# Feed-axis servo motor, 190 mm flange, 36 N m

## Who needs it and why
Builders and rebuilders of machine tools need an AC servo motor that drives a ball screw directly. It must bolt to existing machines and plug into their existing cables.

## Performance
- 36 N m continuous at stall, 108 N m peak, 3,000 rpm, both directions
- 2,000 N across the middle of the shaft end, and 500 N along it toward the motor
- Bearings: 8,000 h at that side load and full speed
- Rotor balance G2.5 with a half key

## Must fit
- Machine face: pilot 180 j6 x 4 mm, four M12 bolts on a 215 mm circle; cast-iron bracket
- Shaft end 32 k6 x 58 mm, key 10 x 8 x 45 mm, M12 centre thread
- Drive: 400 V; reads a two-pole resolver (7 V, 10 kHz) and stops when an overheat contact opens
- Cable plugs: bayonet, VG 95234, power insert 24-10 and signal size 16 with 12 contacts

## Room and mass, plugs fitted
- 420 mm behind the machine face
- 170 mm above the shaft axis
- 215 mm wide, because two axes sit side by side
- 50 kg at most; two fitters lift it

## Environment
- 40 °C workshop air, with oil and coolant spray
- IP65 with plugs fitted

## Business
- 400 motors a year
- Factory cost: 900 euros
- We are a small motor maker with our own winding and machine shop
- Tooling money: 60,000 euros in all
- No automatic winding line; coils are drawn in by hand

The designer's answer:

## What the ratings ask

At 3,000 rpm (314 rad/s), 36 N m is 11.3 kW. The flange caps the diameter, so torque has to come from length. A stator bore of 105 mm and a core of 135 mm put the mean shear at the bore at 36 / (2 × π/4 × 0.105² × 0.135) = 15 kPa, a sensible start for a motor without a fan.

The 2,000 N side load acts 29 mm out from the shaft shoulder, 52 mm ahead of the front bearing's middle. With bearings 265 mm apart, the front one carries 2,000 × 317/265 = 2.39 kN, or 2.44 kN with its share of the rotor.

## A body that two people can lift

| Choice | Taken | Loses, and why |
|---|---|---|
| Body | aluminium profile between two cast shields | Same housing in iron: 6.2 kg becomes 16.6 kg and the motor 51.4 kg. Bare square core: about 9 kg more, at the limit, with 270 sheet edges to seal |
| Cooling | still air and the machine face | Fan: only 42 mm of length is left for fan and hood |
| Plugs | facing forward over the housing | Upward: the receptacle alone ends near 180 mm above the axis. Sideways or rearward: a mated plug leaves the permitted room |
| Shields | sand castings | Pressure dies for two castings of this size would use up the tooling money |
| Bearing seats | steel inserts | Bare aluminium: the front seat loosens by 10·10⁻⁶ × 80 × 90 K = 0.07 mm when hot |

The housing is 204 mm long. Sixteen grooves, 10 wide and 9 deep, add 260 mm to a 719 mm perimeter, or 36% more surface. A year's motors take about 82 m of profile, some 2.7 t, which justifies a simple extrusion die.

## Torque from 270 sheets

Six poles and 36 slots give each phase six coils of ten turns, small enough to draw in by hand. At an estimated 4.3 mWb a pole, the torque constant is about 1.55 N m/A:

- stall: 36 / 1.55 = 23 A
- peak: 108 / 1.55 = 70 A
- back EMF at 3,000 rpm: 1.55 × 314 / √3 = 281 V, under the drive's 400 V

Each phase has its end turns in its own ring, with insulation between the rings.

The rotor carries 18 magnets in three rows. Each row stands 3.3° further round to reduce cogging. Three pairs of keyways in one sheet give all three positions, so one rotor die is enough. At full speed a 57 g magnet pulls outward with 0.057 × 0.047 × 314² = 264 N. The 0.3 mm aramid band then sees 6 × 264 / (2π × 45 × 0.3) = 19 MPa. The running gap is 0.7 mm.

## Getting the heat out

Hot, each phase has about 0.20 Ω, so stall costs 3 × 23² × 0.20 = 317 W. Sides, grooves and rear face offer about 0.35 m². At 10 W/m²K, air alone would let the housing rise by 90 K. That is too much in a 40 °C shop, so the continuous rating depends on the iron bracket taking a good share.

The core must touch the housing all round. Its 170.3 ±0.06 mm sheets go into a 170 JS7 bore, 0.22 to 0.38 mm tight. At 160 °C the housing opens by 0.56 mm and the core drops in. With both at 120 °C the loosest pair is still 0.03 mm tight. Thermal switches on all three phases open at 140 °C. Were core and housing that hot too, this pair would be 0.01 mm loose, so their temperatures at that moment must be worked out.

## Shaft, bearings and thrust

At the keyway's inner end a 27 mm core of steel remains. There, 45 N m of bending and 108 N m of torque combine to about 54 MPa before notch effects, against some 300 MPa yield for C45.

The front bearing is a 6208. With 29 kN capacity it lasts (29/2.44)³ million turns, or 9,300 h at 3,000 rpm. A 6207 with 25.5 kN would last about 6,300 h and miss the target.

Inward thrust passes from the shaft through the circlip, the front bearing and its retainer to four M5 screws. The rear 6206 floats, because housing and shaft grow differently. A wave spring pushes it forward with 155 N.

## Pieces and how they are made

| Piece | Material | Process and what it asks |
|---|---|---|
| Housing | 6063-T6 | extruded, sawn, bored, tapped; screw ports in the profile |
| Front and rear shields | A356 | sand cast, machined; 1° draft, cored insides |
| Stator and rotor sheets | M400-50A | stamped, 108,000 of each a year; baked into packs |
| Slot liners, wedges, separators | PET film faced with aramid paper | cut and formed |
| Shaft | C45 | turned, keyways milled, seal track hardened, ground |
| Balance rings | 6061-T6 | turned, drilled |
| Bearing inserts | C45 | turned, ground; bore ground last, in the shield |
| Bearing retainer | C45 | turned, drilled |
| Resolver clamps | 11SMnPb30 | turned |
| Lid, rear cover, rating plate | 5052-H32 | laser cut; no forming tools |
| Lid gasket | silicone sponge | die cut |

Bearings, magnets, resolver, seals, receptacles, terminal board, switches and fasteners are bought.

## Mounting bolts and body screws share a circle

The corners must hold both the M12 mounting bolts and the M8 screws that join shield to housing. Both sit on the 215 mm circle. The M12 slots open to the flange's corners, and the M8 screws are tightened through them. Behind the flange a 35 mm long pocket takes the bolt. Its floor clears an M12 washer by 1 mm. The body stands behind the bolt, so it is tightened with an open or crowfoot spanner.

## Leads, plugs and seals

The terminal box is cast with the rear shield, which saves a joint to seal. Three 6 mm² leads pass a grommet to a 75 A terminal board. From each terminal, two 4 mm² leads run to two 46 A contacts, giving 92 A for the 70 A peak. The earth contact stands 3 mm ahead of the rest, so it makes first. Resolver and thermal leads end in keyed plugs, and the thermal pair has its own grommet.

A lip seal guards the shaft, O-rings the shields and rear cover, and gaskets the receptacles and lid. The lid lands on metal, which fixes the sponge's squeeze at 1 mm.

## Assembly and service

1. Wind, lace and varnish the stator, then lower it into the hot housing along a guide rod.
2. Fit the rear shield, drawing the leads through while the bore is empty.
3. Build and balance the rotor, then press on the rear bearing and the front shield with its bearing. Fit circlip and seal from the front.
4. Lower the rotor upright, guided at both ends because the magnets pull sideways.
5. Fit the resolver, turn it to zero and clamp it. Connect the leads and close the covers.

The resolver is reached under the rear cover and the shaft seal from the front. Seal and front bearing need the motor off the machine.

## Check against the brief

- **36 N m continuous:** to be tested on an iron bracket; on air alone it would run too hot. The bracket's share of the 317 W must be worked out first.
- **108 N m peak:** to be tested; the contacts carry it, but the terminal board's 5 A in hand rest on an estimated flux. The peak current must be calculated with saturation before the board is released.
- **3,000 rpm:** met without load by calculation, 281 of 400 V in both directions; the voltage under load is to be calculated, then tested.
- **Shaft loads:** static strength met by calculation, about 54 of 300 MPa at the keyway, and 500/4 = 125 N on M5 screws that hold several kN. Fatigue isn't shown: keyway, sharp shoulder and circlip groove need a notch calculation before the shaft is released.
- **Bearing life:** met by calculation, 9,300 h against 8,000 h; grease life when hot is to be tested.
- **Balance G2.5:** to be tested on each rotor, with a half key.
- **Machine face, shaft end, drive and plugs:** met, to the sizes and types given, except that the pilot's js6 tolerance can fall 0.0015 mm below j6. Before the front shield is released, the pilot must be toleranced j6 itself, +0.014/−0.011 mm; the model still has js6. The existing cables' pin assignment must be asked of the buyer.
- **Length:** met, 378 of 420 mm.
- **Height above axis:** met, 152.5 of 170 mm.
- **Width:** met, 193 of 215 mm over the casting seam and plate rivets.
- **Mass:** met by estimate, 41 of 50 kg.
- **40 °C air:** to be tested with the continuous rating.
- **IP65:** to be tested.
- **900 euros and 60,000 euros of tooling:** not costed; quotes for parts and tools must settle both. Sand castings, one profile, one rotor sheet and laser-cut covers serve both.

Weak spots: the tightest core strains the housing to 0.38/170 × 70,000 = 156 MPa, close to the profile's guaranteed yield of 160 to 170 MPa even without the notch of the guide rod's groove. This stays open: the sheets' ±0.06 mm must be narrowed or a stronger alloy chosen. The tightest rotor packs need a press to push them home even when hot, by a sleeve on their whole face. The mounting bolts cannot be tightened with a straight socket; whether that suits the fitters is a question for the buyer.

design.py (build123d, millimetres) builds the pieces and their assembly, and ends with product, the parts list, where each made piece names the folder of its shop programs. Its other words: bodies: what moves as one, the first standing still; joins: how the copies of a body hold; joints: a tree, each at 0 in the pose drawn; cables: drawn only; order: each copy with the way it comes from, and how far; show: about six seconds of the product at work; stands: false if it is held, hung or bolted down; mounted: what a wall, door or bench holds; in_place: wound, tied or threaded where it sits; carries: the load of its use; yearly: how many are made in a year; spec: the ratings, loads, sizes and flows of such a product; drives: what moves each axis; tools: tool points with their payload; tolerances: datums, sizes and fits that matter, by piece. Part 1 of 3:

FILE: design.py
"""AC servo motor, 190 mm flange, 36 N m, with resolver and terminal box.

Pieces on the axis have their own Z along the shaft toward the rear, Y up, and X toward the power receptacle's side.
"""
from functools import cache
from math import cos, radians, sin, tan

from build123d import *


# ---------------------------------------------------------------- body
FRAME, CORNER_R = 190, 24
HALF = FRAME / 2
FRONT_L, HOUSING_L, REAR_L = 74, 204, 100
REAR_AT = FRONT_L + HOUSING_L
DRAFT, CAST_R = 1, 3
LEAN = tan(radians(DRAFT))
DIAGONALS = (45, 135, 225, 315)
LEAD_IN = 0.5
DRILL_POINT = 140
TAP_DRILL = {3: 2.5, 4: 3.3, 5: 4.2, 6: 5, 8: 6.8, 12: 10.2}
PITCH = {3: 0.5, 4: 0.7, 5: 0.8, 6: 1, 8: 1.25, 12: 1.75}
CLEARANCE = {3: 3.4, 4: 4.5, 5: 5.5, 8: 9}

# spigots of both shields, with an O-ring each
SEAT_D, SEAT_DEPTH = 176, 7.5
SPIGOT_D, SPIGOT_BORE, SPIGOT_L = SEAT_D - 0.1, 165, 7
ORING_D, ORING_CORD, ORING_GROOVE_W, ORING_AT = 173, 2, 2.8, 3.2

# ---------------------------------------------------------------- front shield
# flange IEC 60072 FF215: pilot 180 j6 x 4, four M12 on a circle of 215
PILOT_D, PILOT_H, BOLT_CIRCLE, BOLT_SLOT = 180, 4, 215, 14
FLANGE_T, FLANGE_CHAMFER = 16, 14
PILOT_BORE, FACE_RECESS = 160, 2  # a hub that sits on the shaft's shoulder runs clear of the shield
FRONT_PARTING, SEAM_W, SEAM_H = 35, 1.2, 0.3
POCKET_END, POCKET_FLOOR = 51, 94.5
FLAT_END, FLAT_AT = 60, 118
DRAIN_AT, DRAIN_THREAD = 21, 8
FRONT_WALL, FRONT_ROOM_R, FRONT_HUB_R, RIB_W, FRONT_RIB_TOP = 10, 88, 53, 7, 31
DRAIN_BOSS_R, DRAIN_DEPTH, RETAINER_BOSS_R, PLUG_SUNK = 9, 22, 8, 3
SEAL_D, SEAL_W, SEAL_SEAT, SEAL_LIP_D, FRONT_RELIEF_D = 62, 7, 9.5, 56, 72  # the opened circlip passes through the seal's seat
BODY_THREAD, BODY_HEAD_BORE, BODY_THREAD_DEPTH = 8, 13.5, 20

# ---------------------------------------------------------------- bearings
FRONT_BEARING, FRONT_BEARING_AT = (40, 80, 18), 14  # 6208: bore, outside, width
REAR_BEARING, REAR_BEARING_AT = (30, 62, 16), 280  # 6206
FRONT_INSERT_D, FRONT_INSERT_L = 90, 20
FRONT_HUB_END = FRONT_BEARING_AT + FRONT_INSERT_L
REAR_INSERT_D, REAR_INSERT_L, REAR_INSERT_LIP, REAR_INSERT_HOLE = 72, 23, 2, 48
FRONT_INSERT_PRESS, REAR_INSERT_PRESS, INSERT_CHAMFER = 0.13, 0.11, 0.6  # in H7 seats, which still grip at 110 C
RUN_OUT, RUN_OUT_DEPTH = 1.5, 0.2  # for the grinding wheel
FIXED_PLAY, FLOAT_PLAY = 0.01, 0.02  # 80 H6 and 62 G6; each insert's bore is sized last, ground after pressing in
RETAINER_AT = FRONT_BEARING_AT + FRONT_BEARING[2]
RETAINER_D, RETAINER_BORE, RETAINER_T, RETAINER_RELIEF = 130, 70, 8, 0.1
RETAINER_GAP = 0.4  # it stands off the hub, so that it always clamps the outer ring
RETAINER_NOSE = FRONT_HUB_END - RETAINER_AT + RETAINER_GAP
RETAINER_CIRCLE, RETAINER_THREAD, RETAINER_THREAD_DEPTH, RETAINER_DRILLED = 116, 5, 9.5, 12
CIRCLIP_T, CIRCLIP_GROOVE_W, CIRCLIP_GROOVE_D = 1.75, 1.85, 37.5  # DIN 471, 40 x 1.75
SPRING_AT = REAR_BEARING_AT + REAR_BEARING[2]
SPRING_ROOM = REAR_AT + REAR_INSERT_L - REAR_INSERT_LIP - SPRING_AT

# ---------------------------------------------------------------- housing
GROOVE_W, GROOVE_FIRST, GROOVE_PITCH, GROOVE_R = 10, 48.5, 16, 1
GROOVE_DEPTH = 9
STATOR_D, STATOR_STOP_D = 170, 167
STATOR_SHRINK, STATOR_BAND = 0.3, 0.06  # fitted with the housing at 160 C; it still grips when the thermal switches open
INDEX_D, INDEX_ANGLE = 4, 60  # one groove in the bore and one in the stack, for the jig's loose 3 mm guide rod

# ---------------------------------------------------------------- stator
SHEET_T, SHEETS = 0.5, 270
BONDING_STRIP = "strip that the steel mill coats on both sides with 5 um of bonding varnish"  # the sheets are baked into solid packs
STACK_L = SHEET_T * SHEETS
STACK_AT = FRONT_L + (HOUSING_L - STACK_L) / 2
STACK_MIDDLE, STACK_END = STACK_AT + STACK_L / 2, STACK_AT + STACK_L
STATOR_BORE, SLOTS, POLES = 105, 36, 6
SLOT_PITCH, POLE_PITCH = 360 / SLOTS, 360 / POLES
FIRST_SLOT = SLOT_PITCH / 2
TOOTH_W, SLOT_MOUTH, SLOT_SHOULDER, SLOT_CENTRE = 5, 2.6, 53.7, 69
SLOT_R = SLOT_CENTRE * sin(radians(FIRST_SLOT)) - TOOTH_W / 2
LAMINATE = "class F laminate NMN, 155 C: PET film faced with aramid paper"
LINER_T, LINER_PROUD = 0.25, 3
LINER_L, LINER_R, LINER_LEG = STACK_L + 2 * LINER_PROUD, SLOT_R - LINER_T, 15  # the legs reach the tooth tips
WEDGE_T, WEDGE_CENTRE, WEDGE_LAP = 0.35, 55.35, 3.5  # a U that sits in the slot's mouth, with its legs inside the liner's
WEDGE_R = WEDGE_CENTRE * sin(radians(FIRST_SLOT)) - TOOTH_W / 2 - LINER_T - WEDGE_T
SLOT_FLOOR, SLOT_FLOOR_W = 54.5, 2.9
# chain winding in star: six coils a phase, each over five slots, 10 turns of 4 x 1.12 mm
COIL_SPAN = 5 * SLOT_PITCH
TIER_FIRST, TIER_W, TIER_FROM, OVERHANG = 55, 7.5, 12, 24
SEPARATOR_T, SEPARATOR_W, SEPARATOR_GAP, TIER_GAP = 0.35, 11, 1, 0.55
TIER = {phase: TIER_FIRST + k * (TIER_W + TIER_GAP) for k, phase in enumerate("WVU")}
INNER_SEPARATOR_R, OUTER_SEPARATOR_R = TIER["V"] - SEPARATOR_T, TIER["V"] + TIER_W
PHASE_START = {phase: -85 + k * 4 * SLOT_PITCH for k, phase in enumerate("UVW")}
TIER_MIDDLE = {phase: r + TIER_W / 2 for phase, r in TIER.items()}
WINDING_END = STACK_END + OVERHANG
# star point, lead splices and thermal switches lie in sleeves on the rear end turns, each under a turn of the lacing
SPLICE_ANGLE, SWITCH_ANGLE, STAR_ANGLE = 20, 120, -120
LEAD_ANGLE, SWITCH_LEAD_ANGLE = 65, 115
TAIL_W, TAIL_H, TAIL_D, TAIL_FREE = 4, 3, 2.7, 18  # a tail leaves the end turns so many degrees before its splice
SLEEVE_T, SLEEVE_L = 0.5, 26
SPLICE_D, SPLICE_L = 5.5, 15
SPLICE_LIFT = SLEEVE_T + SPLICE_D / 2
STAR_W, STAR_L, STAR_END, STAR_PITCH, STAR_SLEEVE_W = 11.5, 10, -7, 3.2, 22
SWITCH_W, SWITCH_H, SWITCH_L = 6, 4, 12
SWITCH_LIFT = SLEEVE_T + SWITCH_H / 2
LACING_T, LACING_W, LACING_PITCH = 0.5, 2.5, 20
SPLICE_CORDS, LEAD_CORDS = (STAR_ANGLE, SPLICE_ANGLE), (SPLICE_ANGLE + LACING_PITCH, SWITCH_ANGLE)
TAIL_CORDS = range(STAR_ANGLE + LACING_PITCH, SPLICE_ANGLE, LACING_PITCH)
PLAIN_CORDS = [(way, a) for way in (-1, 1) for a in range(-180, 180, LACING_PITCH) if way < 0 or a not in (*SPLICE_CORDS, *LEAD_CORDS, *TAIL_CORDS)]

# ---------------------------------------------------------------- rotor
CORE_D, CORE_BORE, CORE_HOLE_D, CORE_HOLE_CIRCLE = 94, 48, 10, 72
CORE_RIB_W, CORE_RIB_H = 2.4, 1
PACK_PRESS, PACK_BAND = 0.07, 0.04  # the packs' grip on the shaft, and how far a sheet's bore may stray each way
ROWS = 3
ROW_L = STACK_L / ROWS
KEYWAY_PITCH = 360 / ROWS + SLOT_PITCH / ROWS  # each row stands a third of a slot further on
MAGNET_T, MAGNET_EDGE, GLUE_LINE = 4.5, 1.6, 0.03
MAGNET_D = CORE_D + 2 * MAGNET_T
BAND_T, BAND_LAP = 0.3, 4
RING_T, RING_PRESS, RING_HOLES, RING_HOLE_D, RING_HOLE_CIRCLE = 8, 0.09, 12, 6, 86
CORE_END, CORE_LAND = STACK_END + RING_T, 3  # the rear ring is shrunk on against the packs, whatever their length
ROTOR_KEY, ROTOR_KEY_DEPTH, CORE_KEYWAY_DEPTH = (8, 7, 125), 4, 3.3  # DIN 6885 A: width, height, length
ROTOR_KEY_ANGLES = (0, 180)  # two keys balance each other

# ---------------------------------------------------------------- shaft
SHAFT_D, SHAFT_L = 32, 58  # 32 k6 x 58, IEC 60072
K_FIT, CORE_PRESS, SEAL_TRACK_D = 0.01, 0.05, 39.95
KEY, KEY_DEPTH, KEY_PRESS = (10, 8, 45), 5, 0.03  # DIN 6885 A in a P9 keyway
CENTRE_THREAD, CENTRE_DEPTH, CENTRE_DRILLED, CENTRE_MOUTH = 12, 28, 36, 15  # DIN 332 D
NECK_D, COLLAR_D, COLLAR_L, REAR_SHOULDER_D, REAR_NECK_D = 48, 56, 8, 36, 24
NUT_THREAD, NUT_PITCH, NUT_RELIEF_D, NUT_RELIEF_W, NUT_THREAD_L = 16, 1.5, 13.7, 4, 23
TAIL_CENTRE_D = 5

# ---------------------------------------------------------------- rear shield; Z from its joint face
BOX_W, BOX_FROM, BOX_TO, BOX_TOP, BOX_R = 144, 2, 94, 148.5, 4
REAR_PARTING = 11
BULKHEAD_FROM, BULKHEAD_TO, REAR_RIB_TOP, REAR_HUB_END, REAR_HUB_R, REAR_HUB_HOLE = 10, 18, 32, 36, 43, 44
REAR_ROOM, REAR_ROOM_END, CORNER_BOSS_R, REAR_OPENING = 172, 90, 13, 142
BOX_WALL, BOX_LUG_R, BOX_LUG_H, WINDOW_W, WINDOW_FROM, WINDOW_TO = 8, 9, 15, 108, 26, 63
BOX_FRONT_WALL = 13  # the receptacles' screw holes stay blind
BOX_INSIDE_W, BOX_INSIDE_L = BOX_W - 2 * BOX_WALL - 2, BOX_TO - BOX_FROM - BOX_FRONT_WALL - BOX_WALL
BOX_MIDDLE = BOX_FROM + BOX_FRONT_WALL + BOX_INSIDE_L / 2
REAR_HEAD_DEPTH = 16
GROMMET_HOLE, GROMMET_BORE, GROMMET_D, GROMMET_LIP, GROMMET_CIRCLE = 20, 15, 25, 2, 130
LEDGE_W, LEDGE_L, LEDGE_R, LEDGE_Z, LEDGE_TOP = 110, 22, 10, 73, 93.5  # a bare, milled seat for terminal board, earth lug and socket
EARTH_X, EARTH_THREAD = -24, 5
LUG_T, LUG_L, LUG_BARREL, TWIN_BARREL, WASHER_T, SPRING_WASHER_T = 1, 20, 6, 9, 1, 0.5
BOARD_X, BOARD_W, BOARD_H, BOARD_HOLES, BOARD_EAR_W, BOARD_EAR_T, BOARD_THREAD = 19, 18, 13, 60, 10, 4, 4
TERMINAL_PITCH, TERMINAL_W, TERMINAL_H, TERMINAL_TOP, TERMINAL_THREAD, TERMINAL_SCREW_L = 16, 11, 8, 14, 5, 8.5
BARRIER_T, BARRIER_TOP = 2, 26
TERMINAL_X = {phase: BOARD_X + (1 - k) * TERMINAL_PITCH for k, phase in enumerate("UVW")}
SOCKET_PITCH, SOCKET_H, SOCKET_WALL, SOCKET_DEPTH, PLUG_PLAY, PLUG_GRIP, PLUG_BARB = 2, 5.2, 0.8, 5, 0.05, 5, 0.4
SWITCH_SOCKET_X, SWITCH_SOCKET_L, SOCKET_EAR, SOCKET_EAR_T, SOCKET_THREAD = -44, 14, 8, 3, 3
LEDGE_HOLES = [(EARTH_X, EARTH_THREAD), (SWITCH_SOCKET_X + SOCKET_EAR, SOCKET_THREAD), *((BOARD_X + way * BOARD_HOLES / 2, BOARD_THREAD) for way in (-1, 1))]
PORT_Y, PORT_Z, PORT_THREAD = 40, 36, 6
PORT_DEPTH, RIVET_DRILLED = 14, 5
GASKET_T, GASKET_GAP = 1, 0.8
LID_GASKET_T, REBATE_W, REBATE_DEPTH, REBATE_PLAY = 3, 5, 2, 0.2  # sponge in a rebate inside the screws; the lid lands on metal
LID_T, LID_EDGE_R, LID_THREAD, COUNTERSINK_D = 4, 1.5, 4, 9
LID_SCREWS = [(x, z) for x in (-61, 61) for z in (13, 85)]
LID_THREAD_DEPTH, LID_DRILLED = 9.3, 10.8
COVER_D, COVER_T, COVER_RECESS_D, COVER_CIRCLE, COVER_THREAD = 176, 3, 176.8, 163, 4  # it lies flush
COVER_THREAD_DEPTH, COVER_DRILLED, COVER_LUG_W, COVER_LUG_H = 8.3, 9.8, 13, 7
COVER_ORING_D, COVER_GROOVE_W, COVER_GROOVE_DEPTH = 148, 3, 1.5
PLATE, PLATE_Z, PLATE_R = (78, 44, 0.8), 52, 1.5
RIVET_PITCH, RIVET_D, RIVET_L, RIVET_HOLE = (70, 36), 2, 5, 2.2

# bayonet receptacles, VG 95234 shell sizes 24 and 16
RECEPTACLE_Y = 123
POWER = dict(x=35, flange=44.5, t=4, holes=34.9, thread=4, barrel=40.9, bore=34, long=27, back=35, hole=36, pin=3.6, cup=6, rings=((6, 11, 0), (1, 0, 0)),
             tapped=8.4, drilled=9.6, sunk=7)
SIGNAL = dict(x=-52, flange=32.5, t=3, holes=24.6, thread=3, barrel=27.4, bore=22, long=19, back=21, hole=22, pin=1.5, cup=2.4, rings=((9, 7, 10), (3, 3, 90)),
              tapped=7.2, drilled=8.4, sunk=3)
BACK_L, CUP_L, INSERT_SUNK, SHROUD_L = 11, 7, 3, 5  # the insulator stands out past the shell and the contacts' crimp barrels
EARTH_PIN, EARTH_LEADS_BY = 3, 3  # the earth makes first and breaks last
PHASE_PINS = {"U": (0, 1), "V": (5, 6), "W": (4, 2)}
RECEPTACLE_BORED = BOX_FRONT_WALL + 11

# ---------------------------------------------------------------- resolver, size 21
RESOLVER_D, RESOLVER_L, RESOLVER_FLANGE_D, RESOLVER_FLANGE_T, RESOLVER_SEAT = 52, 26, 57, 4, 2
RESOLVER_GAP_D, RESOLVER_BORE, RESOLVER_ROTOR_L = 33, 17, 22
RESOLVER_AT = REAR_AT + REAR_HUB_END
RESOLVER_KEY, RESOLVER_KEY_DEPTH, RESOLVER_KEYWAY_DEPTH = (4, 4, 12), 2.5, 1.8  # in line with the rotor's keys, so that the zero is tied to the poles
RESOLVER_SOCKET_R, RESOLVER_SOCKET_L = 20.2, 7
RESOLVER_SOCKET_END = RESOLVER_L - 2 + RESOLVER_SOCKET_L
CLAMP_D, CLAMP_T, CLAMP_FOOT_D, CLAMP_CIRCLE, CLAMP_THREAD = 12, 2, 7, 65, 3
CLAMP_GAP = 0.2  # the foot stands off the hub, so that the head always bears on the resolver
CLAMP_FOOT_H = RESOLVER_FLANGE_T - RESOLVER_SEAT - CLAMP_GAP
CLAMP_ANGLES, CLAMP_THREAD_DEPTH, CLAMP_DRILLED = (30, 150, 270), 7, 9
NUT_AT = RESOLVER_AT + RESOLVER_ROTOR_L
SHAFT_END = NUT_AT + NUT_THREAD_L

FRONT_HALF = HALF + (FRONT_L - FRONT_PARTING) * LEAN
AXIS_HEIGHT = FRONT_HALF + SEAM_H
LOW = (Align.CENTER, Align.CENTER, Align.MIN)
HIGH = (Align.CENTER, Align.CENTER, Align.MAX)


# ================================================================ helpers
def polar(r, angle):
    return r * cos(radians(angle)), r * sin(radians(angle))


def circle_of(d, angles=DIAGONALS):
    return [polar(d / 2, a) for a in angles]


def half_section(points):
    """The half section of a round piece, from (radius, z) corners."""
    with BuildSketch(Plane.XZ) as section:
        with BuildLine():
            Polyline(*points, close=True)
        make_face()
    return section.sketch


def ring_section(bore, d, length, lead_in=LEAD_IN):
    a, b, c = bore / 2, d / 2, lead_in
    return half_section([(a + c, 0), (b - c, 0), (b, c), (b, length - c), (b - c, length), (a + c, length), (a, length - c), (a, c)])


def point_length(d):
    return d / 2 / tan(radians(DRILL_POINT / 2))


def tapped_hole(thread, depth, drilled):
    """A blind tapped hole from z = 0 downward."""
    core = TAP_DRILL[thread]
    with BuildPart() as hole:
        revolve(half_section([(0, 0), (thread / 2, 0), (thread / 2, -depth), (core / 2, -depth), (core / 2, -drilled), (0, -drilled - point_length(core))]), Axis.Z)
    return hole.part


def spigot_section(way, bore=SPIGOT_BORE):
    """A shield's spigot with its O-ring groove, from z = 0 toward way."""
    r, a, b = SPIGOT_D / 2, ORING_AT - ORING_GROOVE_W / 2, ORING_AT + ORING_GROOVE_W / 2
    corners = [(bore / 2, 0), (r, 0), (r, a), (ORING_D / 2, a), (ORING_D / 2, b), (r, b), (r, SPIGOT_L - 0.8), (r - 0.8, SPIGOT_L), (bore / 2, SPIGOT_L)]
    return half_section([(x, way * z) for x, z in corners])


def facing_forward(z):
    return Plane(origin=(0, 0, z), x_dir=(1, 0, 0), z_dir=(0, 0, -1))


def drafted(section, parting, to):
    """A section that is drawn from the parting plane to another height, with the casting's draft."""
    with BuildPart() as half:
        extrude(section, amount=abs(to - parting), taper=DRAFT)
        if to < parting:
            mirror(about=Plane.XY, mode=Mode.REPLACE)
    return Pos(0, 0, parting) * half.part


def corners_of(builder):
    """The vertices of a sketch at which its outline has a kink."""
    def kinked(vertex):
        a, b = (e.tangent_at(Vector(vertex)) for e in builder.edges() if any((Vector(v) - Vector(vertex)).length < 1e-5 for v in e.vertices()))
        return abs(a.dot(b)) < 0.999
    return [v for v in builder.vertices() if kinked(v)]


def edges_at(builder, z):
    return builder.edges().filter_by(lambda e: abs(e.bounding_box().min.Z - z) < 1e-3 and abs(e.bounding_box().max.Z - z) < 1e-3)


# ================================================================ front shield
def front_outside(stock=0):
    """The casting's outside, drafted both ways from the parting."""
    size = 2 * FRONT_HALF
    with BuildSketch() as flange:
        Rectangle(size, size)
        chamfer(flange.vertices(), FLANGE_CHAMFER + 0.5)
    with BuildSketch() as collar:
        RectangleRounded(size, size, CORNER_R + FRONT_HALF - HALF)
    with BuildPart() as body:
        add(drafted(flange.sketch, FRONT_PARTING, -stock))
        add(drafted(collar.sketch, FRONT_PARTING, FRONT_L + stock))
    return body.part


def front_pocket(stock=0, reach=140, width=130):
    """The room for a mounting bolt behind the flange, on the X axis."""
    with BuildPart() as pocket:
        with BuildSketch(Plane.XZ) as section:
            with BuildLine():
                Polyline((POCKET_FLOOR, FLANGE_T + stock), (reach, FLANGE_T + stock), (reach, FLAT_END), (FLAT_AT, FLAT_END), (FLAT_AT, POCKET_END), (POCKET_FLOOR, POCKET_END), close=True)
            make_face()
            floor = section.vertices().group_by(Axis.X)[0].sort_by(Axis.Y)
            fillet(floor if stock else floor[-1], CAST_R)  # the bolt's seat is milled sharp
            fillet(section.vertices().sort_by_distance((FLAT_AT, FLAT_END, 0))[0], 2)
        extrude(amount=width / 2, both=True)
    return pocket.part


def front_seam():
    """The low ridge along the parting, across the four sides and the pockets' floors."""
    with BuildPart() as seam:
        with BuildSketch(Plane.XY.offset(FRONT_PARTING)):
            RegularPolygon(FRONT_HALF + SEAM_H, 4, major_radius=False, rotation=45)
            RegularPolygon(POCKET_FLOOR + SEAM_H, 4, major_radius=False, mode=Mode.INTERSECT)
        extrude(amount=SEAM_W / 2, both=True, taper=30)
    return seam.part


def front_room(stock=0, end=FRONT_L + SPIGOT_L):
    """The cored inside, round the hub and its four ribs."""
    with BuildPart() as room:
        with BuildSketch(Plane.XY.offset(FRONT_WALL)) as bays:
            Circle(FRONT_ROOM_R - 1)
            Circle(FRONT_HUB_R, mode=Mode.SUBTRACT)
            for angle in DIAGONALS[:2]:
                Rectangle(FRAME, RIB_W, rotation=angle, mode=Mode.SUBTRACT)
            with Locations(circle_of(RETAINER_CIRCLE)):
                Circle(RETAINER_BOSS_R, mode=Mode.SUBTRACT)
            with Locations((-FRONT_ROOM_R, 0)):
                Circle(DRAIN_BOSS_R, mode=Mode.SUBTRACT)
            fillet(corners_of(bays), CAST_R + 1)
        extrude(amount=FRONT_RIB_TOP - FRONT_WALL)
        fillet(edges_at(room, FRONT_WALL), CAST_R)
        revolve(half_section([(0, FRONT_RIB_TOP), (FRONT_ROOM_R - 0.5, FRONT_RIB_TOP), (FRONT_ROOM_R, FRONT_PARTING), (FRONT_ROOM_R, FLAT_END - 4), (SPIGOT_BORE / 2, FLAT_END + 6), (SPIGOT_BORE / 2, end), (0, end)]), Axis.Z)
        with BuildSketch(Plane.XY.offset(FRONT_RIB_TOP)):
            Circle(FRONT_HUB_R - 0.5)
            with Locations(circle_of(RETAINER_CIRCLE)):
                Circle(RETAINER_BOSS_R - 0.5)
        extrude(amount=FRONT_HUB_END - FRONT_RIB_TOP + stock, mode=Mode.SUBTRACT)
    return room.part


DRAIN = Plane(origin=(-FRONT_HALF, 0, DRAIN_AT), z_dir=(-1, 0, 0))


@cache
def make_front_shield():
    seat, seal, recess = FRONT_INSERT_D / 2, SEAL_D / 2, PILOT_BORE / 2 - PILOT_H
    with BuildPart() as shield:
        add(front_outside())
        with PolarLocations(0, 4, DIAGONALS[0]):
            add(front_pocket(), mode=Mode.SUBTRACT)
        add(front_seam())
        # pilot
        revolve(half_section([(recess, 0), (PILOT_BORE / 2, -PILOT_H), (PILOT_D / 2 - 1, -PILOT_H), (PILOT_D / 2, 1 - PILOT_H), (PILOT_D / 2, 0)]), Axis.Z)
        # spigot and inside
        revolve(Pos(0, 0, FRONT_L) * spigot_section(1), Axis.Z)
        add(front_room(), mode=Mode.SUBTRACT)
        # recessed face, seats of the seal and the bearing insert
        revolve(half_section([(0, 0), (recess, 0), (recess - FACE_RECESS, FACE_RECESS), (seal + 0.6, FACE_RECESS), (seal, FACE_RECESS + 1),
                              (seal, SEAL_SEAT), (SEAL_LIP_D / 2, SEAL_SEAT), (SEAL_LIP_D / 2, FRONT_WALL + 1), (FRONT_RELIEF_D / 2, FRONT_WALL + 1),
                              (FRONT_RELIEF_D / 2, FRONT_BEARING_AT), (seat, FRONT_BEARING_AT), (seat, FRONT_HUB_END - 1), (seat + 0.6, FRONT_HUB_END), (0, FRONT_HUB_END)]), Axis.Z, mode=Mode.SUBTRACT)
        # mounting slots, open to the corners
        with BuildSketch():
            with PolarLocations(BOLT_CIRCLE / 2 + BOLT_SLOT, 4, DIAGONALS[0]):
                SlotCenterToCenter(2 * BOLT_SLOT, BOLT_SLOT)
        extrude(amount=FLANGE_T, mode=Mode.SUBTRACT)
        # body screws, reached through the slots
        with Locations(facing_forward(POCKET_END)), Locations(circle_of(BOLT_CIRCLE)):
            Cylinder(BODY_HEAD_BORE / 2, FLAT_END - POCKET_END, align=HIGH, mode=Mode.SUBTRACT)
            Cylinder(CLEARANCE[BODY_THREAD] / 2, FRONT_L - POCKET_END, align=HIGH, mode=Mode.SUBTRACT)
        # retainer screws
        with Locations((0, 0, FRONT_HUB_END)), Locations(circle_of(RETAINER_CIRCLE)):
            add(tapped_hole(RETAINER_THREAD, RETAINER_THREAD_DEPTH, RETAINER_DRILLED), mode=Mode.SUBTRACT)
        # drain port
        with Locations(DRAIN):
            Cylinder(DRAIN_THREAD / 2, DRAIN_DEPTH, align=HIGH, mode=Mode.SUBTRACT)
    return shield.part


# ================================================================ housing
def housing_section():
    with BuildSketch() as section:
        RectangleRounded(FRAME, FRAME, CORNER_R)
        with PolarLocations(HALF, 4), Locations([(0, way * (GROOVE_FIRST + k * GROOVE_PITCH)) for way in (-1, 1) for k in (0, 1)]):
            Rectangle(2 * GROOVE_DEPTH, GROOVE_W, mode=Mode.SUBTRACT)
        fillet(section.vertices().filter_by(lambda v: min(abs(v.X), abs(v.Y)) < HALF - CORNER_R - 0.1), GROOVE_R)
        Circle(STATOR_STOP_D / 2, mode=Mode.SUBTRACT)
        with Locations(polar(STATOR_D / 2, INDEX_ANGLE)):
            Circle(INDEX_D / 2, mode=Mode.SUBTRACT)
        with Locations(circle_of(BOLT_CIRCLE)):  # screw ports
            Circle(TAP_DRILL[BODY_THREAD] / 2, mode=Mode.SUBTRACT)
    return section.sketch


def housing_front_bore():
    seat, bore, stop = SEAT_D / 2, STATOR_D / 2, STACK_END - FRONT_L
    return [(seat + 0.6, 0), (seat, 1.5), (seat, SEAT_DEPTH), (bore + 0.6, SEAT_DEPTH), (bore, SEAT_DEPTH + 1.5), (bore, stop), (STATOR_STOP_D / 2, stop)]


def housing_rear_bore():
    seat = SEAT_D / 2
    return [(seat + 0.6, HOUSING_L), (seat, HOUSING_L - 1.5), (seat, HOUSING_L - SEAT_DEPTH), (STATOR_STOP_D / 2, HOUSING_L - SEAT_DEPTH)]


@cache
def make_housing():
    with BuildPart() as housing:
        extrude(housing_section(), amount=HOUSING_L)
        # seats of both spigots and of the stator
        revolve(half_section([(0, 0), *housing_front_bore(), *housing_rear_bore()[::-1], (0, HOUSING_L)]), Axis.Z, mode=Mode.SUBTRACT)
        with Locations((0, 0, 0), (0, 0, HOUSING_L - BODY_THREAD_DEPTH)), Locations(circle_of(BOLT_CIRCLE)):
            Cylinder(BODY_THREAD / 2, BODY_THREAD_DEPTH, align=LOW, mode=Mode.SUBTRACT)
    return housing.part


# ================================================================ rear shield
def rear_half(z):
    """Half the width of the rear shield, behind its parting."""
    return HALF + (2 * REAR_PARTING - z) * LEAN


def box_plan(inset=0):
    """The terminal box from above, in X and Z."""
    width = lambda z: BOX_W / 2 - abs(z - REAR_PARTING) * LEAN - inset
    side = [(width(z), z) for z in (BOX_FROM + inset, REAR_PARTING, BOX_TO - inset)]
    with BuildSketch() as plan:
        with BuildLine():
            Polyline(*side, *[(-x, z) for x, z in side[::-1]], close=True)
        make_face()
        fillet(plan.vertices().filter_by(lambda v: abs(v.Y - REAR_PARTING) > 0.1), BOX_R)
    return plan.sketch


def level(y):
    """A level plane at height y, whose X and Y are the shield's X and Z."""
    return Plane(origin=(0, y, 0), x_dir=(1, 0, 0), z_dir=(0, -1, 0))


def side_plane(y, z):
    """The rear shield's drafted near side."""
    return Plane(origin=(-rear_half(z), y, z), x_dir=(LEAN, 0, 1), z_dir=(-1, 0, LEAN))


@cache
def rear_outside(stock=0):
    """The casting's outside with the terminal box, drafted both ways from the parting."""
    size, spare = 2 * rear_half(REAR_PARTING), 8
    with BuildSketch() as section:
        RectangleRounded(size, size, CORNER_R)
    with BuildPart() as body:
        add(drafted(section.sketch, REAR_PARTING, -spare))
        add(drafted(section.sketch, REAR_PARTING, REAR_L + spare))
        extrude(level(BOX_TOP + stock) * box_plan(), amount=BOX_TOP - HALF + 15)
        fillet(body.edges(Select.NEW), CAST_R - 0.5)
        split(bisect_by=Plane.XY.offset(-stock), keep=Keep.TOP)
        split(bisect_by=Plane.XY.offset(REAR_L), keep=Keep.BOTTOM)
        fillet(edges_at(body, REAR_L), CAST_R)
    return body.part


def rear_front_room(depth=SPIGOT_L):
    """The ring-shaped room for the leads, between spigot and hub."""
    lean = (depth + BULKHEAD_FROM) * 2 * LEAN
    outer, inner = SPIGOT_BORE / 2 - (SPIGOT_L + BULKHEAD_FROM) * 2 * LEAN, REAR_HUB_R + 0.5
    with BuildPart() as room:
        revolve(half_section([(inner - lean, -depth), (outer + lean, -depth), (outer, BULKHEAD_FROM), (inner, BULKHEAD_FROM)]), Axis.Z)
        fillet(edges_at(room, BULKHEAD_FROM), CAST_R)
    return room.part


def rear_room_section():
    with BuildSketch() as section:
        Rectangle(REAR_ROOM, REAR_ROOM)
        with Locations(circle_of(BOLT_CIRCLE)):
            Circle(CORNER_BOSS_R, mode=Mode.SUBTRACT)
        with PolarLocations(BOLT_CIRCLE / 2 + CORNER_BOSS_R, 4, DIAGONALS[0]):
            Rectangle(2 * CORNER_BOSS_R, 2 * CORNER_BOSS_R - 2, mode=Mode.SUBTRACT)
        fillet(section.vertices().filter_by(lambda v: max(abs(v.X), abs(v.Y)) > REAR_ROOM / 2 - 0.1), CAST_R + 2)
    return section.sketch


@cache
def rear_room(stock=0, past=0):
    """The cored inside: the resolver's room, the terminal box and the window between them."""
    with BuildPart() as room:
        # four bays between hub and ribs
        with BuildSketch(Plane.XY.offset(BULKHEAD_TO)) as bays:
            add(rear_room_section())
            Circle(REAR_HUB_R, mode=Mode.SUBTRACT)
            for angle in DIAGONALS[:2]:
                Rectangle(2 * FRAME, RIB_W, rotation=angle, mode=Mode.SUBTRACT)
            fillet(bays.vertices().filter_by(lambda v: abs(abs(v.X) - abs(v.Y)) < RIB_W), CAST_R + 1)
        extrude(amount=REAR_RIB_TOP - BULKHEAD_TO)
        fillet(edges_at(room, BULKHEAD_TO), CAST_R)
        extrude(Pos(0, 0, REAR_RIB_TOP) * rear_room_section(), amount=REAR_ROOM_END - REAR_RIB_TOP)
        fillet(edges_at(room, REAR_ROOM_END), CAST_R)
        with Locations((0, 0, REAR_RIB_TOP)):
            Cylinder(REAR_HUB_R, REAR_HUB_END - REAR_RIB_TOP + stock, align=LOW, mode=Mode.SUBTRACT)
        # a lug for each of the cover's screws
        with BuildSketch(Plane.XY.offset(REAR_ROOM_END)):
            with PolarLocations(COVER_CIRCLE / 2 + CORNER_BOSS_R / 2, 4, DIAGONALS[0]):
                SlotCenterToCenter(CORNER_BOSS_R, COVER_LUG_W)
        extrude(amount=-COVER_LUG_H, mode=Mode.SUBTRACT)
        fillet(edges_at(room, REAR_ROOM_END).filter_by(lambda e: abs(abs(e.center().X) - abs(e.center().Y)) < COVER_LUG_W and e.center().length < 130), 2)
        with Locations((0, 0, REAR_ROOM_END)):
            Cylinder(REAR_OPENING / 2, REAR_L - REAR_ROOM_END + past, align=LOW)
        # terminal box, with a lug for each lid screw
        with BuildSketch(level(BOX_TOP - BOX_LUG_H)):
            with Locations((0, BOX_MIDDLE)):
                RectangleRounded(BOX_INSIDE_W, BOX_INSIDE_L, CAST_R + 1)
        extrude(amount=BOX_TOP - BOX_LUG_H - HALF)
        fillet(room.edges().filter_by(lambda e: abs(e.center().Y - HALF) < 1e-3 and e.bounding_box().size.Y < 1e-3), CAST_R)
        extrude(level(BOX_TOP - BOX_LUG_H) * box_mouth(), amount=-BOX_LUG_H - stock - past)
        with BuildSketch(level(HALF)):
            with Locations((0, (WINDOW_FROM + WINDOW_TO) / 2)):
                RectangleRounded(WINDOW_W, WINDOW_TO - WINDOW_FROM, 10)
        extrude(amount=HALF - REAR_ROOM / 2 + 2)
    return room.part


def box_mouth():
    """The opening under the lid, in X and Z."""
    with BuildSketch() as mouth:
        with Locations((0, BOX_MIDDLE)):
            Rectangle(BOX_INSIDE_W, BOX_INSIDE_L)
        with Locations(LID_SCREWS):
            Circle(BOX_LUG_R, mode=Mode.SUBTRACT)
        fillet(mouth.vertices().filter_by(lambda v: abs(abs(v.X) - BOX_INSIDE_W / 2) < 0.01 or abs(abs(v.Y - BOX_MIDDLE) - BOX_INSIDE_L / 2) < 0.01), CAST_R)
    return mouth.sketch


def rebate(width=REBATE_W):
    """The gasket's bed round the opening, in X and Z."""
    with BuildSketch() as bed:
        add(box_mouth())
        offset(amount=width)
    return bed.sketch


def flange_holes(kind):
    return [(kind["x"] + i * kind["holes"] / 2, RECEPTACLE_Y + j * kind["holes"] / 2) for i in (-1, 1) for j in (-1, 1)]


GROMMETS = circle_of(GROMMET_CIRCLE, (LEAD_ANGLE, SWITCH_ANGLE))
RIVETS = [(i * RIVET_PITCH[0] / 2, j * RIVET_PITCH[1] / 2) for i in (-1, 1) for j in (-1, 1)]


@cache
def make_rear_shield():
    seat, pilot = REAR_INSERT_D / 2, RESOLVER_FLANGE_D / 2
    with BuildPart() as shield:
        add(rear_outside())
        # spigot and inside
        revolve(spigot_section(-1, SPIGOT_BORE - 2), Axis.Z)
        add(rear_front_room(), mode=Mode.SUBTRACT)
        add(rear_room(), mode=Mode.SUBTRACT)
        # seats of the bearing insert and the resolver
        revolve(half_section([(0, 0), (seat + LEAD_IN, 0), (seat, LEAD_IN), (seat, REAR_INSERT_L), (REAR_HUB_HOLE / 2, REAR_INSERT_L), (REAR_HUB_HOLE / 2, REAR_HUB_END - RESOLVER_SEAT),
                              (pilot, REAR_HUB_END - RESOLVER_SEAT), (pilot, REAR_HUB_END - 0.3), (pilot + 0.3, REAR_HUB_END), (0, REAR_HUB_END)]), Axis.Z, mode=Mode.SUBTRACT)
        with Locations((0, 0, REAR_HUB_END)), Locations(circle_of(CLAMP_CIRCLE, CLAMP_ANGLES)):
            add(tapped_hole(CLAMP_THREAD, CLAMP_THREAD_DEPTH, CLAMP_DRILLED), mode=Mode.SUBTRACT)
        with Locations(GROMMETS):
            Cylinder(GROMMET_HOLE / 2, BULKHEAD_TO + 1, align=LOW, mode=Mode.SUBTRACT)
        # body screws; the cover's recess, O-ring groove and screws
        with Locations((0, 0, REAR_L)):
            with Locations(circle_of(BOLT_CIRCLE)):
                CounterBoreHole(CLEARANCE[BODY_THREAD] / 2, BODY_HEAD_BORE / 2, REAR_HEAD_DEPTH, REAR_L)
            Cylinder(COVER_RECESS_D / 2, COVER_T, align=HIGH, mode=Mode.SUBTRACT)
        with BuildSketch(Plane.XY.offset(REAR_L - COVER_T)):
            Circle(COVER_ORING_D / 2 + COVER_GROOVE_W)
            Circle(COVER_ORING_D / 2, mode=Mode.SUBTRACT)
        extrude(amount=-COVER_GROOVE_DEPTH, mode=Mode.SUBTRACT)
        with Locations((0, 0, REAR_L - COVER_T)), Locations(circle_of(COVER_CIRCLE)):
            add(tapped_hole(COVER_THREAD, COVER_THREAD_DEPTH, COVER_DRILLED), mode=Mode.SUBTRACT)
        # receptacles
        with Locations(facing_forward(BOX_FROM)):
            for kind in (POWER, SIGNAL):
                with Locations((kind["x"], -RECEPTACLE_Y)):
                    Hole(kind["hole"] / 2, RECEPTACLE_BORED)
                with Locations([(x, -y) for x, y in flange_holes(kind)]):
                    add(tapped_hole(kind["thread"], kind["tapped"], kind["drilled"]), mode=Mode.SUBTRACT)
        # lid screws
        with Locations([Plane(origin=(x, BOX_TOP, z), z_dir=(0, 1, 0)) for x, z in LID_SCREWS]):
            add(tapped_hole(LID_THREAD, LID_THREAD_DEPTH, LID_DRILLED), mode=Mode.SUBTRACT)
        # the gasket's rebate; the ledge and its tapped holes
        extrude(level(BOX_TOP) * rebate(), amount=REBATE_DEPTH, dir=(0, -1, 0), mode=Mode.SUBTRACT)
        with BuildSketch(level(HALF)), Locations((0, LEDGE_Z)):
            RectangleRounded(LEDGE_W, LEDGE_L, LEDGE_R)
        extrude(amount=HALF - LEDGE_TOP, both=True, mode=Mode.SUBTRACT)
        for x, thread in LEDGE_HOLES:
            with Locations(Plane(origin=(x, LEDGE_TOP, LEDGE_Z), z_dir=(0, 1, 0))):
                Hole(thread / 2, LEDGE_TOP - REAR_ROOM / 2 + 2)
        # test port, and the rating plate's rivets
        with Locations(side_plane(PORT_Y, PORT_Z)):
            Hole(PORT_THREAD / 2, PORT_DEPTH)
        with Locations(side_plane(0, PLATE_Z)), Locations(RIVETS):
            Hole(RIVET_D / 2, RIVET_DRILLED)
    return shield.part


# ================================================================ covers
def lid_outline():
    """The lid lies a hair inside the box's rim."""
    front, rear = BOX_W / 2 - 0.3, BOX_W / 2 - (BOX_TO - REAR_PARTING) * LEAN - 0.3
    return [(front, BOX_FROM + 0.3), (rear, BOX_TO - 0.3), (-rear, BOX_TO - 0.3), (-front, BOX_FROM + 0.3)]


def lid_section():
    """In X and minus Z of the shield, so that the piece's own Z points up."""
    with BuildSketch() as section:
        Polygon(*[(x, -z) for x, z in lid_outline()[::-1]], align=None)
        fillet(section.vertices(), BOX_R)
    return section.sketch


LID_HOLES = [(x, -z) for x, z in LID_SCREWS]


@cache
def make_box_lid():
    with BuildPart() as lid:
        extrude(lid_section(), amount=LID_T, dir=(0, 0, 1))
        fillet(edges_at(lid, LID_T), LID_EDGE_R)
        with Locations((0, 0, LID_T)), Locations(LID_HOLES):
            CounterSinkHole(CLEARANCE[LID_THREAD] / 2, COUNTERSINK_D / 2, counter_sink_angle=90)
    return lid.part


@cache
def make_lid_gasket():
    with BuildPart() as gasket:
        with BuildSketch():
            add(rebate(REBATE_W - REBATE_PLAY))
            add(box_mouth(), mode=Mode.SUBTRACT)
            mirror(about=Plane.XZ, mode=Mode.REPLACE)
        extrude(amount=LID_GASKET_T, dir=(0, 0, 1))
    return gasket.part


@cache
def make_rear_cover():
    with BuildPart() as cover:
        Cylinder(COVER_D / 2, COVER_T, align=LOW)
        with Locations((0, 0, COVER_T)), Locations(circle_of(COVER_CIRCLE)):
            CounterSinkHole(CLEARANCE[COVER_THREAD] / 2, COUNTERSINK_D / 2, counter_sink_angle=90)
    return cover.part


@cache
def make_rating_plate():
    with BuildPart() as plate:
        with BuildSketch():
            RectangleRounded(*PLATE[:2], PLATE_R)
            with Locations(RIVETS):
                Circle(RIVET_HOLE / 2, mode=Mode.SUBTRACT)
        extrude(amount=PLATE[2])
    return plate.part


# ================================================================ stator
def slot_half_width(u):
    """Half the width of a slot at u from the axis: the teeth have parallel sides."""
    return u * tan(radians(FIRST_SLOT)) - TOOTH_W / 2 / cos(radians(FIRST_SLOT))


def pear(foot, foot_half, centre, r):
    """A slot-shaped outline along X: flat at its foot, round at its head."""
    dx, dy = polar(r, 90 + FIRST_SLOT)
    with BuildSketch() as outline:
        with BuildLine():
            Polyline((centre + dx, dy), (foot, foot_half), (foot, -foot_half), (centre + dx, -dy))
            ThreePointArc((centre + dx, -dy), (centre + r, 0), (centre + dx, dy))
        make_face()
    return outline.sketch


def slot_outline():
    return pear(SLOT_SHOULDER, slot_half_width(SLOT_SHOULDER), SLOT_CENTRE, SLOT_R)


@cache
def make_stator_lamination():
    with BuildPart() as sheet:
        with BuildSketch():
            Circle((STATOR_D + STATOR_SHRINK) / 2)
            Circle(STATOR_BORE / 2, mode=Mode.SUBTRACT)
            with PolarLocations(0, SLOTS, FIRST_SLOT):
                add(slot_outline(), mode=Mode.SUBTRACT)
            with PolarLocations(SLOT_SHOULDER, SLOTS, FIRST_SLOT):
                Rectangle(4, SLOT_MOUTH, mode=Mode.SUBTRACT)
            with Locations(polar(STATOR_D / 2, INDEX_ANGLE)):
                Circle(INDEX_D / 2, mode=Mode.SUBTRACT)
        extrude(amount=SHEET_T)
    return sheet.part


def folded(inner, t, leg, way):
    """A strip folded to a U whose legs lie along a slot's flanks; its bend points toward way on X."""
    with BuildPart() as strip:
        with BuildSketch():
            with BuildLine():
                r, (run, rise) = inner + t / 2, polar(way * leg, FIRST_SLOT)
                dx, dy = polar(r, 90 + FIRST_SLOT)
                Line((dx - run, dy - rise), (dx, dy))
                ThreePointArc((dx, dy), (way * r, 0), (dx, -dy))
                Line((dx, -dy), (dx - run, rise - dy))
            trace(line_width=t)
        extrude(amount=LINER_L, dir=(0, 0, 1))
    return strip.part


@cache
def make_slot_liner():
    return folded(LINER_R, LINER_T, LINER_LEG, 1)


@cache
def make_slot_wedge():
    return folded(WEDGE_R, WEDGE_T, WEDGE_LAP, -1)


def separator(r):
    with BuildPart() as paper:
        with BuildSketch(Plane.XZ):
            with Locations((r, 0)):
                Rectangle(SEPARATOR_T, SEPARATOR_W, align=Align.MIN)
        revolve(axis=Axis.Z, revolution_arc=360 - SEPARATOR_GAP)
    return paper.part


@cache
def make_inner_separator():
    return separator(INNER_SEPARATOR_R)


@cache
def make_outer_separator():
    return separator(OUTER_SEPARATOR_R)


def bundle(r, z, w, h, corner, start, end):
    """A bundle of wire that runs round the axis, from one angle to another."""
    with BuildPart() as wire:
        with BuildSketch(Plane.XZ.rotated((0, 0, start))):
            with Locations((r, z)):
                RectangleRounded(w, h, corner)
        revolve(axis=Axis.Z, revolution_arc=end - start)
    return wire.part


def across(angle, r, y, z):
    """A plane across what lies along the end turns at that angle, y further along their tangent."""
    return Plane(origin=Vector(r, y, z).rotate(Axis.Z, angle), x_dir=(*polar(1, angle), 0), z_dir=(*polar(1, angle + 90), 0))


def free_tail(r, leaves, angle, stations):
    """A tail that leaves the end turns at one angle and runs through stations (radius, y) into the splice at another."""
    top = STACK_L / 2 + OVERHANG
    with BuildPart() as tail:
        with BuildSketch(across(leaves, r, 0, top + TAIL_H / 2 - 0.5)):
            RectangleRounded(TAIL_W, TAIL_H + 1, 1)
        for station in stations:
            with BuildSketch(across(angle, *station, top + SPLICE_LIFT)):
                RectangleRounded(TAIL_D, TAIL_D, 1)
        loft(ruled=True)
    return tail.part


@cache
def make_winding(phase):
    """One phase, about the middle of the stack: its end turns lie in a ring of their own."""
    tier, start, end = TIER[phase], PHASE_START[phase], STACK_L / 2
    middle, shoulder = TIER_MIDDLE[phase], 3.2
    in_slot, in_tier = pear(SLOT_FLOOR, SLOT_FLOOR_W / 2, SLOT_CENTRE, LINER_R - 0.02), pear(tier + 0.4, 2.2, tier + TIER_W - 3, 2.6)
    with BuildPart() as leg:
        steps = [(LINER_PROUD + 0.5, in_slot), (TIER_FROM - 0.5, in_tier), (TIER_FROM + 4, in_tier)]
        loft([Pos(0, 0, -end - z) * s for z, s in steps[::-1]] + [Pos(0, 0, end + z) * s for z, s in steps], ruled=True)
    with BuildPart() as coil:
        with PolarLocations(0, 2, start, COIL_SPAN, endpoint=True):
            add(leg.part)
        for way in (-1, 1):
            add(bundle(middle, way * (end + (TIER_FROM + OVERHANG) / 2), TIER_W, OVERHANG - TIER_FROM, 2.5, start - shoulder, start + COIL_SPAN + shoulder))
    with BuildPart() as winding:
        with PolarLocations(0, POLES):
            add(coil.part)
        # the coils lie in series; one tail runs to the lead, the other to the star point
        for k in range(1, POLES):
            add(bundle(middle, end + OVERHANG - 4, TAIL_W, TAIL_H, 1, start + k * POLE_PITCH - SLOT_PITCH, start + k * POLE_PITCH))
        tail = (middle, end + OVERHANG + TAIL_H / 2 - 0.5, TAIL_W, TAIL_H + 1, 1)
        star = TIER_MIDDLE["V"] + STAR_PITCH * (1 - "UVW".index(phase))
        add(bundle(*tail, start, SPLICE_ANGLE - TAIL_FREE))
        add(free_tail(middle, SPLICE_ANGLE - TAIL_FREE, SPLICE_ANGLE, [(middle, -SLEEVE_L / 2), (middle, 0)]))
        add(bundle(*tail, STAR_ANGLE + TAIL_FREE, start - SLOT_PITCH))
        add(free_tail(middle, STAR_ANGLE + TAIL_FREE, STAR_ANGLE, [(middle, SLEEVE_L / 2), (star, STAR_END + STAR_L + 1), (star, STAR_END)]))
    return winding.part


def make_lead_splice():
    """A butt connector, as crimped."""
    with BuildPart() as splice:
        with BuildSketch(Plane.XZ):
            Circle(SPLICE_D / 2 - GLUE_LINE)
            RectangleRounded(TAIL_D, TAIL_D, 1, mode=Mode.SUBTRACT)
        extrude(amount=SPLICE_L / 2, both=True)
    return splice.part


def make_star_splice():
    """A parallel connector, as crimped round the three tails."""
    with BuildPart() as splice:
        with BuildSketch(Plane.XZ.offset(-STAR_END)):
            RectangleRounded(STAR_W, SPLICE_D, 2)
            with GridLocations(STAR_PITCH, 0, 3, 1):
                RectangleRounded(TAIL_D, TAIL_D, 1, mode=Mode.SUBTRACT)
        extrude(amount=-STAR_L)
    return splice.part


def make_sleeve(w, h):
    """Insulating sleeving, as it lies round something w wide and h high."""
    with BuildPart() as sleeve:
        with BuildSketch(Plane.XZ):
            for wall, mode in ((SLEEVE_T, Mode.ADD), (0, Mode.SUBTRACT)):
                if w > h:
                    SlotOverall(w + 2 * wall, h + 2 * wall, mode=mode)
                else:
                    Circle(h / 2 + wall, mode=mode)
        extrude(amount=SLEEVE_L / 2, both=True)
    return sleeve.part


def make_lacing(rise=0):
    """One turn of cord round the end turns of all three phases, and round what stands rise above them."""
    w, h = TIER["U"] + TIER_W - TIER_FIRST + 0.04, OVERHANG - TIER_FROM + rise
    with BuildPart() as cord:
        with BuildSketch(Plane.XZ), Locations((TIER_FIRST - 0.04 + w / 2, rise / 2)):
            RectangleRounded(w + 2 * LACING_T, h + 2 * LACING_T, 2.5 + LACING_T)
            RectangleRounded(w, h, 2.5, mode=Mode.SUBTRACT)
        extrude(amount=LACING_W / 2, both=True)
    return cord.part

def make_thermal_switch():
    with BuildPart() as switch:
        with BuildSketch(Plane.XZ):
            SlotOverall(SWITCH_W, SWITCH_H)
        extrude(amount=SWITCH_L / 2, both=True)
    return switch.part


# ================================================================ rotor
def shaft_steps():
    """Diameter, start and end of each step."""
    return dict(end=(SHAFT_D + K_FIT, -SHAFT_L, 0),
                track=(SEAL_TRACK_D, 0, FRONT_BEARING_AT - CIRCLIP_GROOVE_W),
                front=(FRONT_BEARING[0] + K_FIT, FRONT_BEARING_AT, RETAINER_AT),
                neck=(NECK_D, RETAINER_AT, STACK_AT - RING_T - COLLAR_L),
                collar=(COLLAR_D, STACK_AT - RING_T - COLLAR_L, STACK_AT - RING_T),
                core=(CORE_BORE + CORE_PRESS, STACK_AT - RING_T, CORE_END + CORE_LAND),
                shoulder=(REAR_SHOULDER_D, CORE_END + CORE_LAND, REAR_BEARING_AT),
                rear=(REAR_BEARING[0] + K_FIT, REAR_BEARING_AT, SPRING_AT + 1),
                rear_neck=(REAR_NECK_D, SPRING_AT + 1, RESOLVER_AT),
                resolver=(RESOLVER_BORE - 0.02, RESOLVER_AT, NUT_AT - NUT_RELIEF_W),
                thread=(NUT_THREAD, NUT_AT, SHAFT_END))


def shaft_outline():
    """(radius, z) from the drive end to the rear, with a lead-in wherever a piece slides on."""
    lead = dict(end=(1, 1), track=(1, 2), neck=(0.5, 0.5), collar=(0.5, 0.5))
    tail = dict(core=(0.6, 1.5), shoulder=(0.5, 0.5), rear=(0.5, 1), rear_neck=(0.5, 0.5), thread=(1.2, 1.2))
    corners = []
    for name, (d, a, b) in shaft_steps().items():
        r = d / 2
        if name == "front":
            corners += [(CIRCLIP_GROOVE_D / 2, a - CIRCLIP_GROOVE_W), (CIRCLIP_GROOVE_D / 2, a)]
        if name == "thread":
            corners += [(NUT_RELIEF_D / 2, a - NUT_RELIEF_W), (NUT_RELIEF_D / 2, a)]
        corners += [(r - lead[name][0], a), (r, a + lead[name][1])] if name in lead else [(r, a)]
        corners += [(r, b - tail[name][1]), (r - tail[name][0], b)] if name in tail else [(r, b)]
    return corners


KEY_AT = -SHAFT_L / 2


def key_plane(d, depth, z, angle=0):
    """The floor of a keyway."""
    return Plane(origin=(*polar(d / 2 - depth, angle), z), x_dir=(0, 0, 1), z_dir=(*polar(1, angle), 0))


KEY_FLOOR = key_plane(SHAFT_D, KEY_DEPTH, KEY_AT)
ROTOR_KEY_FLOORS = [key_plane(CORE_BORE, ROTOR_KEY_DEPTH, STACK_MIDDLE, angle) for angle in ROTOR_KEY_ANGLES]
RESOLVER_KEY_FLOOR = key_plane(RESOLVER_BORE, RESOLVER_KEY_DEPTH, (RESOLVER_AT + NUT_AT - NUT_RELIEF_W) / 2)
KEYWAYS = [(KEY, KEY_FLOOR), *((ROTOR_KEY, floor) for floor in ROTOR_KEY_FLOORS), (RESOLVER_KEY, RESOLVER_KEY_FLOOR)]


@cache
def make_shaft():
    cone = 1 / tan(radians(30))
    with BuildPart() as shaft:
        revolve(half_section([(0, -SHAFT_L), *shaft_outline(), (0, SHAFT_END)]), Axis.Z)
        # centres and keyways
        with Locations(facing_forward(-SHAFT_L)):
            add(tapped_hole(CENTRE_THREAD, CENTRE_DEPTH, CENTRE_DRILLED), mode=Mode.SUBTRACT)
            Cone(0, CENTRE_MOUTH / 2, CENTRE_MOUTH / 2 * cone, align=HIGH, mode=Mode.SUBTRACT)
        with Locations((0, 0, SHAFT_END)):
            Cone(0, TAIL_CENTRE_D / 2, TAIL_CENTRE_D / 2 * cone, align=HIGH, mode=Mode.SUBTRACT)
        for (width, height, length), floor in KEYWAYS:
            with BuildSketch(floor):
                SlotOverall(length, width - KEY_PRESS)
            extrude(amount=height, mode=Mode.SUBTRACT)
    return shaft.part


CORE_RIBS = [POLE_PITCH / 2 + k * POLE_PITCH for k in range(POLES)]
CORE_KEYWAY_TOP, CORE_KEYWAY_W = CORE_BORE / 2 + CORE_KEYWAY_DEPTH, ROTOR_KEY[0] + 0.05
PACK_BORE = CORE_BORE + CORE_PRESS - PACK_PRESS


@cache
def make_rotor_lamination():
    with BuildPart() as sheet:
        with BuildSketch():
            Circle(CORE_D / 2)
            with PolarLocations(CORE_D / 2, POLES, CORE_RIBS[0]):
                Rectangle(2 * CORE_RIB_H, CORE_RIB_W)
            Circle(PACK_BORE / 2, mode=Mode.SUBTRACT)
            with PolarLocations(CORE_HOLE_CIRCLE / 2, POLES):
                Circle(CORE_HOLE_D / 2, mode=Mode.SUBTRACT)
            for angle in ROTOR_KEY_ANGLES:
                with PolarLocations(CORE_KEYWAY_TOP - 3, ROWS, angle, ROWS * KEYWAY_PITCH):
                    RectangleRounded(6, CORE_KEYWAY_W, 0.3, mode=Mode.SUBTRACT)
        extrude(amount=SHEET_T)
    return sheet.part


def make_magnet():
    inner = CORE_D / 2 + GLUE_LINE
    edge = POLE_PITCH / 2 - 1.6
    foot, tip = polar(inner, edge), polar(inner + MAGNET_EDGE, edge)
    with BuildPart() as magnet:
        with BuildSketch():
            with BuildLine():
                ThreePointArc(foot, (inner, 0), (foot[0], -foot[1]))
                ThreePointArc(tip, (MAGNET_D / 2, 0), (tip[0], -tip[1]))
                Line(foot, tip)
                Line((foot[0], -foot[1]), (tip[0], -tip[1]))
            make_face()
        extrude(amount=ROW_L - 0.2, dir=(0, 0, 1))
    return magnet.part


def make_rotor_band():
    with BuildPart() as band:
        Cylinder(MAGNET_D / 2 + BAND_T, STACK_L + 2 * BAND_LAP, align=LOW)
        Hole(MAGNET_D / 2)
    return band.part


RING_D, RING_BORE = MAGNET_D - 0.04, CORE_BORE + CORE_PRESS - RING_PRESS


@cache
def make_balance_ring():
    with BuildPart() as ring:
        revolve(ring_section(RING_BORE, RING_D, RING_T), Axis.Z)
        with PolarLocations(RING_HOLE_CIRCLE / 2, RING_HOLES):
            Hole(RING_HOLE_D / 2)
    return ring.part


# ================================================================ bearing seats and resolver clamps
FRONT_INSERT_BORE, REAR_INSERT_BORE = FRONT_BEARING[1] + FIXED_PLAY, REAR_BEARING[1] + FLOAT_PLAY


@cache
def make_front_insert():
    with BuildPart() as insert:
        revolve(ring_section(FRONT_INSERT_BORE, FRONT_INSERT_D + FRONT_INSERT_PRESS, FRONT_INSERT_L, INSERT_CHAMFER), Axis.Z)
    return insert.part


@cache
def make_rear_insert():
    bore, r, hole, floor, c = REAR_INSERT_BORE / 2, (REAR_INSERT_D + REAR_INSERT_PRESS) / 2, REAR_INSERT_HOLE / 2, REAR_INSERT_L - REAR_INSERT_LIP, INSERT_CHAMFER
    with BuildPart() as insert:
        revolve(half_section([(bore + 1, 0), (r - c, 0), (r, c), (r, REAR_INSERT_L - c), (r - c, REAR_INSERT_L), (hole, REAR_INSERT_L), (hole, floor), (bore + RUN_OUT_DEPTH, floor),
                              (bore + RUN_OUT_DEPTH, floor - RUN_OUT), (bore, floor - RUN_OUT), (bore, 1)]), Axis.Z)
    return insert.part


RETAINER_NOSE_D = FRONT_BEARING[1] - RETAINER_RELIEF
RETAINER_L = RETAINER_NOSE + RETAINER_T


@cache
def make_retainer():
    bore, nose, r, c = RETAINER_BORE / 2, RETAINER_NOSE_D / 2, RETAINER_D / 2, LEAD_IN
    with BuildPart() as retainer:
        revolve(half_section([(bore + c, 0), (nose - c, 0), (nose, c), (nose, RETAINER_NOSE), (r - c, RETAINER_NOSE), (r, RETAINER_NOSE + c), (r, RETAINER_L - c), (r - c, RETAINER_L),
                              (bore + c, RETAINER_L), (bore, RETAINER_L - c), (bore, c)]), Axis.Z)
        with Locations(circle_of(RETAINER_CIRCLE)):
            Hole(CLEARANCE[RETAINER_THREAD] / 2)
    return retainer.part


@cache
def make_resolver_clamp():
    with BuildPart() as clamp:
        Cylinder(CLAMP_FOOT_D / 2, CLAMP_FOOT_H, align=LOW)
        with Locations((0, 0, CLAMP_FOOT_H)):
            Cylinder(CLAMP_D / 2, CLAMP_T, align=LOW)
        Hole(CLEARANCE[CLAMP_THREAD] / 2)
    return clamp.part
